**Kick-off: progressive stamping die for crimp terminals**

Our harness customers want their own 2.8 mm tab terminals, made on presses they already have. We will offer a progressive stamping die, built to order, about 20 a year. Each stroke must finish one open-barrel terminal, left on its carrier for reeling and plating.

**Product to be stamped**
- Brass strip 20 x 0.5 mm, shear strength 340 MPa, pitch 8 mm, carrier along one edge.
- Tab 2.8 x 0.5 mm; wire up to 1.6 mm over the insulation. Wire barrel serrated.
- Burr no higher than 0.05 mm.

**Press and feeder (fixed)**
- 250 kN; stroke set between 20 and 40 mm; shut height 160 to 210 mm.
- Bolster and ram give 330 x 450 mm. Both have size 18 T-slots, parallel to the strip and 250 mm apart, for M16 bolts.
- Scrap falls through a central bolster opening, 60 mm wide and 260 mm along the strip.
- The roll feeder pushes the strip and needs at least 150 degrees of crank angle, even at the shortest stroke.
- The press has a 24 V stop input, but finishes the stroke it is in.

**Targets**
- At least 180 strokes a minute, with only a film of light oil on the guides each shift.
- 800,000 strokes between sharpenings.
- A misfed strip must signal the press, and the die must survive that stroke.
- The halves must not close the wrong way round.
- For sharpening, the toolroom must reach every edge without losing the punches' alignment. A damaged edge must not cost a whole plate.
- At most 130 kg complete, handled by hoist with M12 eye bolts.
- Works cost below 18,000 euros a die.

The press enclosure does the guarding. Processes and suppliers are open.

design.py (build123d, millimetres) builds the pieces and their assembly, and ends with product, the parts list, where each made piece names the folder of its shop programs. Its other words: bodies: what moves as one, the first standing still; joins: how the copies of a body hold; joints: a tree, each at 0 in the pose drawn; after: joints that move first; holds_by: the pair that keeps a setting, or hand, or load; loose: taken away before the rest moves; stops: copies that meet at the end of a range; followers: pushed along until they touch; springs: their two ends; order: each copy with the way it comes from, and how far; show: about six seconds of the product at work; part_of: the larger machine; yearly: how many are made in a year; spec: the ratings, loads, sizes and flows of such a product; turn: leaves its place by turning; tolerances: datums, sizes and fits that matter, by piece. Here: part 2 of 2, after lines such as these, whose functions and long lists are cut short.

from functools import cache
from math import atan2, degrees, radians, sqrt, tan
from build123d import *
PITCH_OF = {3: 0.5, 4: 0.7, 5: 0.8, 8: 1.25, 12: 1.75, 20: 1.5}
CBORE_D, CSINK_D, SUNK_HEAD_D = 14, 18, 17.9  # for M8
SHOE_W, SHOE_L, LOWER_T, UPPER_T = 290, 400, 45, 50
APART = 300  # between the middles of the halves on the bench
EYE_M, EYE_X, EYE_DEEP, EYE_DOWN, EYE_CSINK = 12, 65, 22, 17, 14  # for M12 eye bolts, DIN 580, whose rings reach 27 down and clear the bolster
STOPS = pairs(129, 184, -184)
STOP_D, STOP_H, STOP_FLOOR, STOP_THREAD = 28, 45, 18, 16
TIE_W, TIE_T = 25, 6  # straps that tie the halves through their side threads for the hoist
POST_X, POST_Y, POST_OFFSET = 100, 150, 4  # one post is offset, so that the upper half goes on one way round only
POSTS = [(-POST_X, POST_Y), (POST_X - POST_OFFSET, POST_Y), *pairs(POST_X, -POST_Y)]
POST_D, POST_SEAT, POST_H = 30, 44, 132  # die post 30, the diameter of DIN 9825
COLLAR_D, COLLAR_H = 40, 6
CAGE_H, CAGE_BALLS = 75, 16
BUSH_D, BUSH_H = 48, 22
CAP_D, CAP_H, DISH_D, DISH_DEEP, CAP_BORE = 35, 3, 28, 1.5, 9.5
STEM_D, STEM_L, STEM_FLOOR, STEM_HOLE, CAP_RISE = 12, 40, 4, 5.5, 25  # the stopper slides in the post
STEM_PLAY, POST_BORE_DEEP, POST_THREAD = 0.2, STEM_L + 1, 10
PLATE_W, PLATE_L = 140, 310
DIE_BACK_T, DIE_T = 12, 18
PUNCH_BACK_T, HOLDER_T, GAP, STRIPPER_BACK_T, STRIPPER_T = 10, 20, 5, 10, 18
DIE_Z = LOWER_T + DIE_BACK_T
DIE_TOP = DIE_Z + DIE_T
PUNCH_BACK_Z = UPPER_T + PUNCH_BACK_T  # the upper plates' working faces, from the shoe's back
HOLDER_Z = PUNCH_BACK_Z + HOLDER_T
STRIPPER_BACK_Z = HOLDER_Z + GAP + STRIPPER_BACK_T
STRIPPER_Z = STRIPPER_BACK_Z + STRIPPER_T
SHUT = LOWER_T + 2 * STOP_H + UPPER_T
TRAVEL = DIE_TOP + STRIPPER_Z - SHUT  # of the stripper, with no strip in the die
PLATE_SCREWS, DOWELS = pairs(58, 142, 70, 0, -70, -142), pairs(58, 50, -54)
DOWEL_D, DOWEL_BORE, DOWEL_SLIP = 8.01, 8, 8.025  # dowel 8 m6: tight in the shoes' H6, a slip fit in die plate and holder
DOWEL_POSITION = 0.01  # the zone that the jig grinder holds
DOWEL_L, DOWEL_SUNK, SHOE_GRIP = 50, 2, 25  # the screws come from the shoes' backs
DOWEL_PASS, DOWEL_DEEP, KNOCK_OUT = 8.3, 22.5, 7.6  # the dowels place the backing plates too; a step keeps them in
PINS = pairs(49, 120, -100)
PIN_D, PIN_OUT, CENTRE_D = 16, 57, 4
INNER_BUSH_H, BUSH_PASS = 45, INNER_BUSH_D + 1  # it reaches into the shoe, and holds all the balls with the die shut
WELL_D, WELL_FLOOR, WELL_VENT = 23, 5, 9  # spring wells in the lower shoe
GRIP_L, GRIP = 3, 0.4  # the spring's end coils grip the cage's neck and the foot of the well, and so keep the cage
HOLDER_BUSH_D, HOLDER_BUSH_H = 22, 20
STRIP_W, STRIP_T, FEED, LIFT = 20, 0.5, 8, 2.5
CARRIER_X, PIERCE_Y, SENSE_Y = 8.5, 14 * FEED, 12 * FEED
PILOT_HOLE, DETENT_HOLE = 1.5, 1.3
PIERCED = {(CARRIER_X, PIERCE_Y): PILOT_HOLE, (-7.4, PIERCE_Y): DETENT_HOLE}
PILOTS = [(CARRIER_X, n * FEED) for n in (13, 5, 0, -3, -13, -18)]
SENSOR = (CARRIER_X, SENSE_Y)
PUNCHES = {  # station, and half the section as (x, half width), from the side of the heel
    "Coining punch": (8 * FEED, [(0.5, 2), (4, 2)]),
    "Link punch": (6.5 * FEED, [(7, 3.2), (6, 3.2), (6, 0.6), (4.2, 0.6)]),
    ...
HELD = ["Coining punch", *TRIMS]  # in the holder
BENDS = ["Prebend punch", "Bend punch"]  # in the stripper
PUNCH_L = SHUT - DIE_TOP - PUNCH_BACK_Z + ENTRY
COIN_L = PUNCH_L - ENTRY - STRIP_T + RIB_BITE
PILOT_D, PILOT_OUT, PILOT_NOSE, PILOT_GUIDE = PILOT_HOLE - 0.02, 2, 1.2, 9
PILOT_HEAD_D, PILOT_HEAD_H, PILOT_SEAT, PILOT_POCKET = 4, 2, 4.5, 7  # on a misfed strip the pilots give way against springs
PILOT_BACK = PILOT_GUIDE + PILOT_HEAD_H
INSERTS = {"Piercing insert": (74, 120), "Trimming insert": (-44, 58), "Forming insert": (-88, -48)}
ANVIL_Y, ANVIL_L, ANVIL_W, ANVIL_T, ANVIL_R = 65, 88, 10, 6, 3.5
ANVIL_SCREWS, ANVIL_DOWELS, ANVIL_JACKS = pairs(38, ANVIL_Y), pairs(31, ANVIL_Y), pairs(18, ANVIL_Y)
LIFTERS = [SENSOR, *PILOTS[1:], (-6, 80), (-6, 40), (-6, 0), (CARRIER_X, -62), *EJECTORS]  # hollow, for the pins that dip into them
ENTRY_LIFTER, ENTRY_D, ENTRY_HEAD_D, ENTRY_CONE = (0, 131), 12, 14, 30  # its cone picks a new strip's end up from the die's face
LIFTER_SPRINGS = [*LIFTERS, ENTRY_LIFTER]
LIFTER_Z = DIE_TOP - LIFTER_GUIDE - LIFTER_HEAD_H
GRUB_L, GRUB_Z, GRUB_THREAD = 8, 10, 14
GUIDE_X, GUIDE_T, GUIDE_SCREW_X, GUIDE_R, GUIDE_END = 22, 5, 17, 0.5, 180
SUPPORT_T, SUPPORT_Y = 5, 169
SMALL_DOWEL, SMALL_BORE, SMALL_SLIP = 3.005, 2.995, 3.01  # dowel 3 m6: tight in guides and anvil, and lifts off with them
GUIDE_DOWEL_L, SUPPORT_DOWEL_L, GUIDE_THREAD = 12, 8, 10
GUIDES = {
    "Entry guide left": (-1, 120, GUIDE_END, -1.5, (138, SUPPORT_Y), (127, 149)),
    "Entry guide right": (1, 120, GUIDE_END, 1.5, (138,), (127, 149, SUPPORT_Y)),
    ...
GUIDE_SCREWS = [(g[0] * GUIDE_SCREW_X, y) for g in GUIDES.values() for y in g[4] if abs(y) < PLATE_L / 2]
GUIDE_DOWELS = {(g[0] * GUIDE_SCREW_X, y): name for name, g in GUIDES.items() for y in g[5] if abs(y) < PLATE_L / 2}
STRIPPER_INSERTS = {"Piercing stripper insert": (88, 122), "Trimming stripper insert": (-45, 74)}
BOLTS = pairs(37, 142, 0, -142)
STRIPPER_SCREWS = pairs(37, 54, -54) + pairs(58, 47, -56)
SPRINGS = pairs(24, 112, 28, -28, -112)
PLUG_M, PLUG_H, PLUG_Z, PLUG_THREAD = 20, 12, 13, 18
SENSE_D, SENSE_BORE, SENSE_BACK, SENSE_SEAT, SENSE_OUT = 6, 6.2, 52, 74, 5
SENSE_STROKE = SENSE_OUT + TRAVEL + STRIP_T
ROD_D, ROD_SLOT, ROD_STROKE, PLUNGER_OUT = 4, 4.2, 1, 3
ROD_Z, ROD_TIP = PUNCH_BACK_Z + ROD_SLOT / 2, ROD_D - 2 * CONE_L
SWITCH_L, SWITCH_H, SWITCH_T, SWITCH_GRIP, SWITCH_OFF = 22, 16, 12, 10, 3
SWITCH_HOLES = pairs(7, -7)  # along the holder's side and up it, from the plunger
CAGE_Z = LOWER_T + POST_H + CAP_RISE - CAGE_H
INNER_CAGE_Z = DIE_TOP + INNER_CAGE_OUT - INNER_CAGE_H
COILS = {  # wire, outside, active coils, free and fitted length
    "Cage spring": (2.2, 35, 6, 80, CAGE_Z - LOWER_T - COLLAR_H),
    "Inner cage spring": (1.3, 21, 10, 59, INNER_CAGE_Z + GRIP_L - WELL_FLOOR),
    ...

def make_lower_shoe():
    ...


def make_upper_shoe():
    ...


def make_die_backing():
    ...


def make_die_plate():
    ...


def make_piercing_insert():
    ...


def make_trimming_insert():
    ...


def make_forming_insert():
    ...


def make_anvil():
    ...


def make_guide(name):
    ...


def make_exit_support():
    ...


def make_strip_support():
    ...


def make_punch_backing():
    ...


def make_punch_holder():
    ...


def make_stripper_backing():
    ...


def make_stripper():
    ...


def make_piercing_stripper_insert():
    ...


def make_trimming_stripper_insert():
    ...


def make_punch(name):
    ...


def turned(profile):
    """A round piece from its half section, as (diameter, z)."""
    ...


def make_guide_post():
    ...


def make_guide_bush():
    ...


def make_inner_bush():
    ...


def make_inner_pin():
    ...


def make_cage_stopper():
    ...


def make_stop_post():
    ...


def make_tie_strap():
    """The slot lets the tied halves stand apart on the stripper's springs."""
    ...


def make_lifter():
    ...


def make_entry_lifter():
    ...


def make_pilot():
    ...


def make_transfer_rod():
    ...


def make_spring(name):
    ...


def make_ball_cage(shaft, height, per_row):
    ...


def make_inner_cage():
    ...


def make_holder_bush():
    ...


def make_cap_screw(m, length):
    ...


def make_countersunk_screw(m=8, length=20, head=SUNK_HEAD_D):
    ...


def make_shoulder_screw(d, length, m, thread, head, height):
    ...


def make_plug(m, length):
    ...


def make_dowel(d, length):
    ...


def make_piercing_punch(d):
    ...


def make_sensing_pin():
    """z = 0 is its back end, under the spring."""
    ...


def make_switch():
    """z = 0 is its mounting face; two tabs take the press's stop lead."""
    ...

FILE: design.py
def make_switch_plunger():
    return turned([(0, -PLUNGER_OUT), (3, -PLUNGER_OUT), (3, 5), (0, 5)])


STOPPER_SCREW = (5, POST_BORE_DEEP + CAP_RISE - STEM_L + STEM_FLOOR, 4, 8, 9, 4)
STRIPPER_BOLT = (10, STRIPPER_BACK_Z - UPPER_T, 8, 13, 16, 7)
OVER = Rot(180, 0, 0)
OPEN = Pos(APART, 0, 0) * OVER  # the upper half is turned end over end
ENDS = [Rot(0, 0, 0), Rot(0, 0, 180)]
PARKED = [end * Pos(0, SHOE_L / 2, LOWER_T - EYE_DOWN) * Rot(-90, 0, 0) for end in ENDS]  # the tie straps, while the die works
SWITCH_AT = OPEN * Plane((-PLATE_W / 2, SENSE_Y, -ROD_Z), x_dir=(0, -1, 0), z_dir=(-1, 0, 0)).location


def lower(piece, places, z, turn=Rot()):
    return [Pos(x, y, z) * turn * piece for x, y in places]


def hung(depth, x=0, y=0):
    """A place in the upper half, at a depth from the shoe's back."""
    return OPEN * Pos(x, y, -depth)


def upper(piece, places, depth):
    return [hung(depth, x, y) * piece for x, y in places]


if __name__ == "__main__":
    stop_post, stop_screw, plate_screw = make_stop_post(), make_cap_screw(8, 30), make_cap_screw(8, 50)
    dowel, support_dowel = make_dowel(DOWEL_D, DOWEL_L), make_dowel(SMALL_DOWEL, SUPPORT_DOWEL_L)
    guide_screw, support_screw, grub = make_cap_screw(4, 12), make_cap_screw(4, 10), make_plug(8, GRUB_L)
    guide_dowel = make_dowel(SMALL_DOWEL, GUIDE_DOWEL_L)
    tie_strap, tie_screw = make_tie_strap(), make_cap_screw(EYE_M, 25)
    pilot_place, detent_place = PIERCED
    assembly = Compound(children=[
        Location() * make_lower_shoe(),  # Lower shoe-1
        *lower(make_guide_post(), POSTS, LOWER_T),  # Guide post
        *lower(make_spring("Cage spring"), POSTS, LOWER_T + COLLAR_H),  # Cage spring
        *lower(make_ball_cage(POST_D, CAGE_H, CAGE_BALLS), POSTS, CAGE_Z),  # Ball cage
        *lower(make_cage_stopper(), POSTS, CAGE_Z + CAGE_H),  # Cage stopper
        *lower(make_shoulder_screw(*STOPPER_SCREW), POSTS, CAGE_Z + CAGE_H - STEM_L + STEM_FLOOR),  # Stopper screw
        *lower(stop_post, STOPS, LOWER_T, Rot(0, 0, 90)),  # Stop post
        *lower(stop_screw, STOPS, LOWER_T + STOP_FLOOR),  # Stop screw
        *[at * tie_strap for at in PARKED],  # Tie strap
        *[at * Pos(x, 0, TIE_T) * tie_screw for at in PARKED for x in (-EYE_X, EYE_X)],  # Tie screw
        Pos(0, 0, LOWER_T) * make_die_backing(),  # Die backing-1
        Pos(0, 0, DIE_Z) * make_die_plate(),  # Die plate-1
        Pos(0, 0, DIE_Z) * make_piercing_insert(),  # Piercing insert-1
        Pos(0, 0, DIE_Z) * make_trimming_insert(),  # Trimming insert-1
        Pos(0, 0, DIE_Z) * make_forming_insert(),  # Forming insert-1
        Pos(0, 0, DIE_TOP - ANVIL_T) * make_anvil(),  # Anvil-1
        *lower(plate_screw, PLATE_SCREWS, LOWER_T - SHOE_GRIP, OVER),  # Plate screw
        *lower(dowel, DOWELS, DIE_TOP - DOWEL_SUNK - DOWEL_L),  # Dowel
        *lower(make_inner_bush(), PINS, DIE_TOP - INNER_BUSH_H),  # Inner bush
        *lower(make_spring("Inner cage spring"), PINS, WELL_FLOOR),  # Inner cage spring
        *lower(make_inner_cage(), PINS, INNER_CAGE_Z),  # Inner cage
        *lower(make_lifter(), LIFTERS, LIFTER_Z),  # Lifter
        Pos(*ENTRY_LIFTER, LIFTER_Z) * make_entry_lifter(),  # Entry lifter-1
        *lower(make_spring("Lifter spring"), LIFTER_SPRINGS, GRUB_Z),  # Lifter spring
        *lower(grub, LIFTER_SPRINGS, GRUB_Z - GRUB_L, OVER),  # Set screw
        Pos(0, 0, DIE_TOP) * make_guide("Entry guide left"),  # Entry guide left-1
        Pos(0, 0, DIE_TOP) * make_guide("Entry guide right"),  # Entry guide right-1
        Pos(0, 0, DIE_TOP) * make_guide("Pilot guide left"),  # Pilot guide left-1
        Pos(0, 0, DIE_TOP) * make_guide("Pilot guide right"),  # Pilot guide right-1
        Pos(0, 0, DIE_TOP) * make_guide("Trim guide left"),  # Trim guide left-1
        Pos(0, 0, DIE_TOP) * make_guide("Trim guide right"),  # Trim guide right-1
        Pos(0, 0, DIE_TOP) * make_guide("Form guide left"),  # Form guide left-1
        Pos(0, 0, DIE_TOP) * make_guide("Form guide right"),  # Form guide right-1
        Pos(0, 0, DIE_TOP) * make_guide("Exit guide left"),  # Exit guide left-1
        Pos(0, 0, DIE_TOP) * make_guide("Exit guide right"),  # Exit guide right-1
        *lower(guide_screw, GUIDE_SCREWS, DIE_TOP + GUIDE_T),  # Guide screw
        *lower(guide_screw, ANVIL_SCREWS, DIE_TOP),  # Guide screw
        *lower(guide_dowel, GUIDE_DOWELS, DIE_TOP + GUIDE_T - GUIDE_DOWEL_L),  # Guide dowel
        *lower(guide_dowel, ANVIL_DOWELS, DIE_TOP - GUIDE_DOWEL_L),  # Guide dowel
        Pos(0, 0, DIE_TOP - SUPPORT_T) * make_strip_support(),  # Strip support-1
        ENDS[1] * Pos(0, 0, DIE_TOP - SUPPORT_T) * make_exit_support(),  # Exit support-1
        *[end * Pos(-GUIDE_SCREW_X, SUPPORT_Y, DIE_TOP + GUIDE_T) * support_screw for end in ENDS],  # Support screw
        *[end * Pos(GUIDE_SCREW_X, SUPPORT_Y, DIE_TOP - SUPPORT_DOWEL_L / 2) * support_dowel for end in ENDS],  # Support dowel
        hung(UPPER_T) * make_upper_shoe(),  # Upper shoe-1
        *upper(make_guide_bush(), POSTS, UPPER_T + BUSH_H),  # Guide bush
        *[hung(UPPER_T, *place) * OVER * stop_post for place in STOPS],  # Stop post
        *[hung(UPPER_T + STOP_FLOOR, *place) * OVER * stop_screw for place in STOPS],  # Stop screw
        hung(PUNCH_BACK_Z) * make_punch_backing(),  # Punch backing-1
        hung(HOLDER_Z) * make_punch_holder(),  # Punch holder-1
        *upper(plate_screw, PLATE_SCREWS, UPPER_T - SHOE_GRIP),  # Plate screw
        *upper(dowel, DOWELS, HOLDER_Z - DOWEL_SUNK),  # Dowel
        *upper(make_holder_bush(), PINS, PUNCH_BACK_Z + HOLDER_BUSH_H),  # Holder bush
        hung(PUNCH_BACK_Z + PUNCH_L, *pilot_place) * make_piercing_punch(PILOT_HOLE),  # Pilot hole punch-1
        hung(PUNCH_BACK_Z + PUNCH_L, *detent_place) * make_piercing_punch(DETENT_HOLE),  # Tab hole punch-1
        hung(PUNCH_BACK_Z + COIN_L) * make_punch("Coining punch"),  # Coining punch-1
        hung(PUNCH_BACK_Z + PUNCH_L) * make_punch("Link punch"),  # Link punch-1
        hung(PUNCH_BACK_Z + PUNCH_L) * make_punch("Wing punch"),  # Wing punch-1
        hung(PUNCH_BACK_Z + PUNCH_L) * make_punch("Neck punch"),  # Neck punch-1
        hung(PUNCH_BACK_Z + PUNCH_L) * make_punch("Tab punch"),  # Tab punch-1
        hung(STRIPPER_BACK_Z) * make_stripper_backing(),  # Stripper backing-1
        hung(STRIPPER_Z) * make_stripper(),  # Stripper-1
        hung(STRIPPER_Z) * make_piercing_stripper_insert(),  # Piercing stripper insert-1
        hung(STRIPPER_Z) * make_trimming_stripper_insert(),  # Trimming stripper insert-1
        hung(STRIPPER_Z) * make_punch("Prebend punch"),  # Prebend punch-1
        hung(STRIPPER_Z) * make_punch("Bend punch"),  # Bend punch-1
        *upper(make_pilot(), PILOTS, STRIPPER_Z),  # Pilot
        *upper(make_spring("Pilot spring"), PILOTS, STRIPPER_Z - PILOT_BACK),  # Pilot spring
        *upper(make_inner_pin(), PINS, STRIPPER_Z + PIN_OUT),  # Inner pin
        *upper(make_countersunk_screw(), STRIPPER_SCREWS, HOLDER_Z + GAP + (CSINK_D - SUNK_HEAD_D) / 2),  # Stripper screw
        *upper(make_shoulder_screw(*STRIPPER_BOLT), BOLTS, UPPER_T),  # Stripper bolt
        *upper(make_spring("Stripper spring"), SPRINGS, HOLDER_Z + GAP),  # Stripper spring
        *upper(make_plug(PLUG_M, PLUG_H), SPRINGS, PLUG_Z - PLUG_H),  # Screw plug
        hung(SENSE_BACK, *SENSOR) * make_sensing_pin(),  # Sensing pin-1
        hung(SENSE_BACK, *SENSOR) * make_spring("Sensor spring"),  # Sensor spring-1
        hung(GRUB_Z - GRUB_L, *SENSOR) * grub,  # Set screw-14
        SWITCH_AT * OVER * Pos(0, 0, PLUNGER_OUT) * make_transfer_rod(),  # Transfer rod-1
        SWITCH_AT * make_switch(),  # Misfeed switch-1
        SWITCH_AT * make_switch_plunger(),  # Switch plunger-1
        *[SWITCH_AT * Pos(u, v, SWITCH_GRIP) * make_cap_screw(3, 16) for u, v in SWITCH_HOLES],  # Switch screw
    ])


def copies(name, last, first=1):
    return [f"{name}-{n}" for n in range(first, last + 1)]


def singles(*names):
    return [f"{name}-1" for name in names]


def made(material, *names, finish="steel", **more):
    return {name: {"folder": name.lower().replace(" ", "_"), "material": material, "finish": finish, **more} for name in names}


def bought(what, finish="blackened steel", **more):
    return {"bought": what, "finish": finish, **more}


def threaded(what, m, start, length):
    thread = {"male": True, "d": m, "pitch": PITCH_OF[m], "from": [0, 0, -start], "to": [0, 0, -start - length]}
    return bought(what, material="alloy steel 42CrMo4", threads=[thread])


def slide(name, on, at, axis, travel, **more):
    return {"name": name, "type": "slide", "on": on, "moves": name, "at": list(at), "axis": axis, "range": [0, travel], **more}


def put(names, way, travel):
    return {"put": names, "from": way, "travel": travel}


def dowelled(seat, z):
    """A plate is measured from its seat and two dowel holes; all four are jig-ground in one holding."""
    return {"datums": [[PLATE_W / 3, 0, seat], [*DOWELS[0], z], [*DOWELS[-1], z]],
            "features": [{"at": [x, y, z], "size": "H6", "position": DOWEL_POSITION} for x, y in DOWELS]}


UP, DOWN, LEFT = [0, 0, 1], [0, 0, -1], [-1, 0, 0]
CAGE_MEET = LOWER_T + POST_H - (SHUT - UPPER_T - BUSH_H)  # ram height at which the bushes reach the posts and grip the balls
PIN_MEET = PIN_OUT + TRAVEL  # and the inner pins their bushes
SLIDERS = {  # piece: places, height, travel
    "Ball cage": (POSTS, CAGE_Z, CAGE_MEET / 2),
    "Cage stopper": (POSTS, LOWER_T + POST_H, CAP_RISE),
    "Inner cage": (PINS, INNER_CAGE_Z + GRIP_L, PIN_MEET / 2),
    "Lifter": (LIFTERS, LIFTER_Z, LIFT),
    "Entry lifter": ([ENTRY_LIFTER], LIFTER_Z, LIFT),
}
SEATS = {"Cage spring": ["Ball cage"], "Inner cage spring": ["Inner cage"], "Lifter spring": ["Lifter", "Entry lifter"]}
SENSOR_PLUG = f"Set screw-{len(LIFTER_SPRINGS) + 1}"
DOWELLED = [*zip(copies("Guide dowel", len(GUIDE_DOWELS) + 2), [*GUIDE_DOWELS.values(), "Anvil", "Anvil"]),
            *zip(copies("Support dowel", 2), ["Entry guide right", "Exit guide left"])]
HOIST, STROKE = 350, 20
LEAD_CAGE, SWING = "ball cage 4", -2 * degrees(atan2(APART, 2 * POST_Y))  # the turn about its post that lines up the other three


def sliders(*names):
    """Body, copy and place of each."""
    return [(f"{name.lower()} {n}", f"{name}-{n}", (x, y, SLIDERS[name][1])) for name in names for n, (x, y) in enumerate(SLIDERS[name][0], 1)]


def pose(height):
    """Every joint with the ram so far above its lowest point; rolling cages go half as far as the ram."""
    stripper = max(height - TRAVEL, 0)
    cage, lifter = max(CAGE_MEET - height, 0) / 2, max(LIFT - stripper, 0)
    sunk = {"Ball cage": cage, "Inner cage": max(PIN_OUT - stripper, 0) / 2, "Lifter": lifter, "Entry lifter": lifter}
    moves = {body + ".slide" * (body == LEAD_CAGE): way for name, way in sunk.items() for body, _, _ in sliders(name)}
    return {"ram.slide": height + cage - CAGE_MEET / 2, "stripper": max(TRAVEL - height, 0), **moves}


def ram_at(height, seconds):
    return {"move": pose(height), "seconds": seconds, "steady": True}


TURNED_OVER = {"ram.turn": 180, f"{LEAD_CAGE}.turn": SWING}
BLOW = [ram_at(TRAVEL + LIFT, 0.3), ram_at(TRAVEL, 0.1), ram_at(0, 0.1), ram_at(TRAVEL, 0.1), ram_at(TRAVEL + LIFT, 0.1), ram_at(STROKE, 0.3)]
SWITCH = "plunger microswitch 24 V 1 A, with tabs for the press's stop lead"

product = {
    "name": "Progressive stamping die for terminals",
    "yearly": 20,
    "part_of": "stamping press",
    "pieces": {
        **made("steel C45", "Lower shoe", "Upper shoe", "Punch holder", "Stop post", "Strip support", "Exit support"),
        **made("steel C45", "Cage stopper", finish="blackened steel"),
        **made("steel C45", "Tie strap", finish="#c1121f paint"),
        **made("bearing steel 100Cr6", "Guide post", "Guide bush", "Inner pin", "Inner bush"),
        **made("tool steel D2", "Die plate", "Stripper", "Anvil", *INSERTS, *STRIPPER_INSERTS, *PUNCHES),
        **made("tool steel O1", "Die backing", "Punch backing", "Stripper backing", "Lifter", "Entry lifter", "Pilot", "Transfer rod", *GUIDES),
        **made("spring steel", "Cage spring", "Stripper spring", "Lifter spring", "Sensor spring", "Pilot spring", finish="blackened steel"),
        **made("spring steel", "Inner cage spring", finish="blackened steel", flexible=True),  # its end coils spring onto their seats
        "Ball cage": bought("ball cage 30 x 36 x 75", "#1b7fae paint", material="aluminium 6061-T6", grams=70),
        "Inner cage": bought("ball cage 16 x 22 x 30, necked at one end", "aluminium", material="aluminium 6061-T6", grams=16),
        "Holder bush": bought("self-lubricating stripper guide bush 16 x 22 x 20, bronze with graphite plugs", "bronze", material="bronze CuAl10"),
        "Pilot hole punch": bought("punch ISO 8020 B 3 x 1.5, ground to length, 62 HRC", "steel", material="high-speed steel M2"),
        "Tab hole punch": bought("punch ISO 8020 B 3 x 1.3, ground to length, 62 HRC", "steel", material="high-speed steel M2"),
        "Sensing pin": bought("misfeed sensing pin 6 x 1.3, hardened", "steel", material="high-speed steel M2"),
        "Misfeed switch": bought(SWITCH, "black plastic", material="PBT-GF30", grams=7),
        "Switch plunger": bought(SWITCH, "black plastic", material="PBT-GF30", grams=0.1),
        "Stopper screw": threaded("shoulder screw 5 x 30, M4, as ISO 7379, with locking patch", 4, STOPPER_SCREW[1], STOPPER_SCREW[3]),
        "Stripper bolt": threaded("shoulder screw 10 x 45, M8, as ISO 7379, in a set matched to 0.01, with locking patch", 8, STRIPPER_BOLT[1], STRIPPER_BOLT[3]),
        "Screw plug": threaded("socket screw plug M20 x 1.5 x 12, with locking patch", PLUG_M, 0, PLUG_H),
        "Plate screw": bought("ISO4762 M8x50"),
        "Stop screw": bought("ISO4762 M8x30"),
        "Tie screw": bought("ISO4762 M12x25"),
        "Guide screw": bought("ISO4762 M4x12"),
        "Support screw": bought("ISO4762 M4x10"),
        "Switch screw": bought("ISO4762 M3x16"),
        "Stripper screw": bought("ISO10642 M8x20"),
        "Set screw": threaded("socket screw plug M8 x 8, as ISO 4026, with locking patch", 8, 0, GRUB_L),
        "Dowel": bought("hardened dowel pin 8 m6 x 50, ISO 8734", "steel", material="bearing steel 100Cr6"),
        "Guide dowel": bought("hardened dowel pin 3 m6 x 12, ISO 8734", "steel", material="bearing steel 100Cr6"),
        "Support dowel": bought("hardened dowel pin 3 m6 x 8, ISO 8734", "steel", material="bearing steel 100Cr6"),
    },
    "bodies": {
        "lower half": ["Lower shoe-1"],
        "upper half": singles("Upper shoe", "Punch backing", "Punch holder", "Pilot hole punch", "Tab hole punch", *HELD, "Sensor spring", "Misfeed switch")
        + copies("Guide bush", 4) + copies("Holder bush", 4) + copies("Stop post", 8, 5) + copies("Stop screw", 8, 5) + copies("Plate screw", 20, 11)
        + copies("Dowel", 8, 5) + copies("Stripper spring", 8) + copies("Screw plug", 8) + copies("Switch screw", 2) + [SENSOR_PLUG],
        "stripper": singles("Stripper", "Stripper backing", *STRIPPER_INSERTS, *BENDS) + copies("Pilot spring", len(PILOTS)) + copies("Inner pin", 4)
        + copies("Stripper screw", 8) + copies("Stripper bolt", 6),
        **{f"pilot {n}": [f"Pilot-{n}"] for n in range(1, len(PILOTS) + 1)},
        "sensing pin": ["Sensing pin-1"],
        "transfer rod": ["Transfer rod-1"],
        "plunger": ["Switch plunger-1"],
        **{body: [copy] for body, copy, _ in sliders(*SLIDERS)},
    },
    "joins": [
        *[[post, "Lower shoe-1", "press"] for post in copies("Guide post", 4) + copies("Dowel", 4) + copies("Inner cage spring", 4)],
        *[[pin, "Upper shoe-1", "press"] for pin in copies("Dowel", 8, 5)],
        *[[pin, f"{name}-1", "press"] for pin, name in DOWELLED],
        *[[pin, "Stripper-1", "press"] for pin in copies("Inner pin", 4)],
        # Bushes go in last, in slow retaining compound, which cures with their posts and pins in them.
        *[[bush, "Upper shoe-1", "glue"] for bush in copies("Guide bush", 4)],
        *[[bush, "Die plate-1", "glue"] for bush in copies("Inner bush", 4)],
        *[[bush, "Punch holder-1", "glue"] for bush in copies("Holder bush", 4)],
    ],
    "joints": [
        # Bushes and pins roll the cages down, and the strip pushes the lifters down, until the stop posts meet.
        *[slide(body, "lower half", at, DOWN, SLIDERS[name][2], holds_by="load")
          for names in SEATS.values() for name in names for body, _, at in sliders(name) if body != LEAD_CAGE],
        *[slide(body, "lower half", at, DOWN, CAP_RISE) for body, _, at in sliders("Cage stopper")],
        {"name": LEAD_CAGE, "type": "turn-slide", "on": "lower half", "moves": LEAD_CAGE, "at": [*POSTS[3], CAGE_Z], "axis": DOWN,
         "range": {"slide": [0, CAGE_MEET / 2], "turn": [-180, 180]}, "holds_by": "load", "after": {"ram.slide": HOIST}},
        # The ram's stroke: the bushes run on the cages, and these on the posts, down to the stop posts. The upper half
        # comes right off; the turn is no hinge, but the way that a hoist turns it over from the bench
        {"name": "ram", "type": "turn-slide", "on": LEAD_CAGE, "moves": "upper half", "loose": True,
         "at": [POST_X + APART / 2, 0, (SHUT + CAGE_MEET / 2) / 2], "axis": UP, "about": [2 * POST_Y, -APART, 0],
         "range": {"slide": [0, HOIST], "turn": [0, 180]}, "after": {**pose(0), "ram.slide": HOIST, **TURNED_OVER}},
        slide("stripper", "upper half", hung(HOLDER_Z - HOLDER_T / 2, *PINS[0]).position, DOWN, GAP),
        # A misfed strip pushes sensing pin and pilots back.
        *[slide(f"pilot {n}", "stripper", hung(STRIPPER_Z - PILOT_GUIDE / 2, *place).position, DOWN, PILOT_OUT, holds_by="load")
          for n, place in enumerate(PILOTS, 1)],
        slide("sensing pin", "upper half", hung(SENSE_SEAT, *SENSOR).position, DOWN, SENSE_STROKE, holds_by="load"),
        slide("transfer rod", "upper half", hung(ROD_Z, 0, SENSE_Y).position, LEFT, ROD_STROKE),
        slide("plunger", "upper half", SWITCH_AT.position, LEFT, ROD_STROKE),
    ],
    "stops": [
        {"joint": "ram.slide", "at": 0, "between": ["Stop post-4", "Stop post-8"]},
        {"joint": "stripper", "at": 0, "between": ["Punch backing-1", "Stripper bolt-1"]},
        {"joint": "stripper", "at": GAP, "between": ["Punch holder-1", "Stripper backing-1"]},  # only with three slugs on the strip
        {"joint": "sensing pin", "at": 0, "between": ["Sensing pin-1", "Punch holder-1"]},
    ],
    "followers": [
        {"joint": "transfer rod", "between": ["Transfer rod-1", "Sensing pin-1"], "toward": -1},
        {"joint": "plunger", "between": ["Switch plunger-1", "Transfer rod-1"], "toward": -1},
        *[{"joint": f"cage stopper {n}", "between": [f"Cage stopper-{n}", f"Ball cage-{n}"], "toward": 1} for n in range(1, 5)],
    ],
    "springs": [
        *[{"copy": f"{spring}-{n}", "from": ["lower half", [x, y, z - COILS[spring][4]]], "to": [body, [x, y, z]]}
          for spring, names in SEATS.items() for n, (body, _, (x, y, z)) in enumerate(sliders(*names), 1)],
        *[{"copy": f"Stripper spring-{n}", "from": ["stripper", hung(HOLDER_Z + GAP, *place).position],
           "to": ["upper half", hung(PLUG_Z, *place).position]} for n, place in enumerate(SPRINGS, 1)],
        *[{"copy": f"Pilot spring-{n}", "from": [f"pilot {n}", hung(STRIPPER_Z - PILOT_BACK, *place).position],
           "to": ["stripper", hung(STRIPPER_BACK_Z - PILOT_POCKET, *place).position]} for n, place in enumerate(PILOTS, 1)],
        {"copy": "Sensor spring-1", "from": ["sensing pin", hung(SENSE_BACK, *SENSOR).position], "to": ["upper half", hung(GRUB_Z, *SENSOR).position]},
    ],
    "order": [
        {"put": ["Lower shoe-1"]},
        put(copies("Guide post", 4), UP, 60),
        put(["Die backing-1"], UP, 150),
        {"group": "die plate", "steps": [{"put": ["Die plate-1"]}, put(["Entry lifter-1"], DOWN, 30)]},
        put(["@die plate"], UP, 150),
        put(copies("Dowel", 4), UP, 60),
        put(copies("Plate screw", 10), DOWN, 90),
        put(singles(*INSERTS), UP, 60),
        *[{"group": name.lower(), "steps": [{"put": singles(name)}, put([pin for pin, seat in DOWELLED if seat == name], DOWN, 15)]}
          for name in ("Anvil", *GUIDES)],
        *[put([f"@{name.lower()}"], UP, 30) for name in ("Anvil", *GUIDES)],
        put(copies("Guide screw", len(GUIDE_SCREWS + ANVIL_SCREWS)), UP, 30),
        *[{"put": singles(name), "path": [[0, 0, -SUPPORT_T], [0, way * 60, 0]]} for name, way in (("Strip support", 1), ("Exit support", -1))],
        put(copies("Support screw", 2), UP, 30),
        put(copies("Lifter", len(LIFTERS)), DOWN, 90),
        put(copies("Lifter spring", len(LIFTER_SPRINGS)), DOWN, 80),
        put(copies("Set screw", len(LIFTER_SPRINGS)), DOWN, 20),
        put(copies("Inner cage spring", 4) + copies("Cage spring", 4) + copies("Stop post", 4), UP, 140),
        put(copies("Inner cage", 4) + copies("Ball cage", 4) + copies("Stop screw", 4), UP, 70),
        put(copies("Cage stopper", 4), UP, 50),
        put(copies("Stopper screw", 4), UP, 90),
        *[put([f"Tie strap-{n}"], [0, way, 0], 30) for n, way in ((1, 1), (2, -1))],
        *[put(copies("Tie screw", last, last - 1), [0, way, 0], 40) for last, way in ((2, 1), (4, -1))],
        {"group": "stripper", "steps": [
            {"put": ["Stripper-1"]},
            put(copies("Inner pin", 4) + singles(*STRIPPER_INSERTS, *BENDS), DOWN, 90),
            put(copies("Pilot", len(PILOTS)), DOWN, 30),
            put(copies("Pilot spring", len(PILOTS)), DOWN, 30),
            put(["Stripper backing-1"], DOWN, 50),
            put(copies("Stripper screw", 8), DOWN, 30),
        ]},
        {"group": "upper half", "steps": [
            {"put": ["Punch holder-1"]},
            put(singles(*HELD, "Pilot hole punch", "Tab hole punch", "Sensing pin"), DOWN, 70),
            put(["Punch backing-1"], DOWN, 30),
            put(["Upper shoe-1"], DOWN, 30),
            put(copies("Plate screw", 20, 11), DOWN, 90),
            put(copies("Dowel", 8, 5) + copies("Stop post", 8, 5), UP, 70),
            put(copies("Stop screw", 8, 5) + copies("Holder bush", 4), UP, 70),
            put(["@stripper"], UP, 70),
            put(copies("Stripper bolt", 6) + copies("Stripper spring", 8) + ["Sensor spring-1"], DOWN, 120),
            put(copies("Screw plug", 8) + [SENSOR_PLUG], DOWN, 20),
            put(["Transfer rod-1"], LEFT, 90),
            put(singles("Misfeed switch", "Switch plunger"), LEFT, 20),
            put(copies("Switch screw", 2), LEFT, 30),
        ]},
        put(["@upper half"], UP, 100),
        put(copies("Guide bush", 4) + copies("Inner bush", 4), UP, 70),
    ],
    "show": [
        {"move": {"ram.slide": HOIST}, "seconds": 0.8},
        {"move": TURNED_OVER, "seconds": 1.6},
        ram_at(CAGE_MEET, 0.6), ram_at(PIN_MEET, 0.2), ram_at(STROKE, 0.4), *BLOW * 3,
    ],
    "tolerances": {
        "Lower shoe": dowelled(LOWER_T, LOWER_T - DOWEL_DEEP / 2),
        "Upper shoe": dowelled(0, DOWEL_DEEP / 2),
        "Die plate": dowelled(0, DIE_T / 2),
        "Punch holder": dowelled(HOLDER_T, HOLDER_T / 2),
    },
    "spec": {
        "size": [APART + SHOE_W, SHOE_L + 2 * (TIE_T + EYE_M), CAGE_Z + CAGE_H + CAP_H],  # lying open, with the tie straps parked
        "grams": 113000,
        "mates": [[shoe, face] for shoe in singles("Lower shoe", "Upper shoe") for face in ("M12", "bolt slot 18")],
        # The motor is the press's: 250 kN at the ram, against 14 to cut, 3 to coin and 3.5 of springs, which also bend.
        "work": [{"drive": "stripper", "by": "motor", "out": "stripper", "travel": TRAVEL + STRIP_T, "newtons": 20500, "rated": 250000}],
        "loads": [{"on": "Trimming insert-1", "newtons": 14000, "way": DOWN}, {"on": "Anvil-1", "newtons": 3000, "way": DOWN}],
    },
}
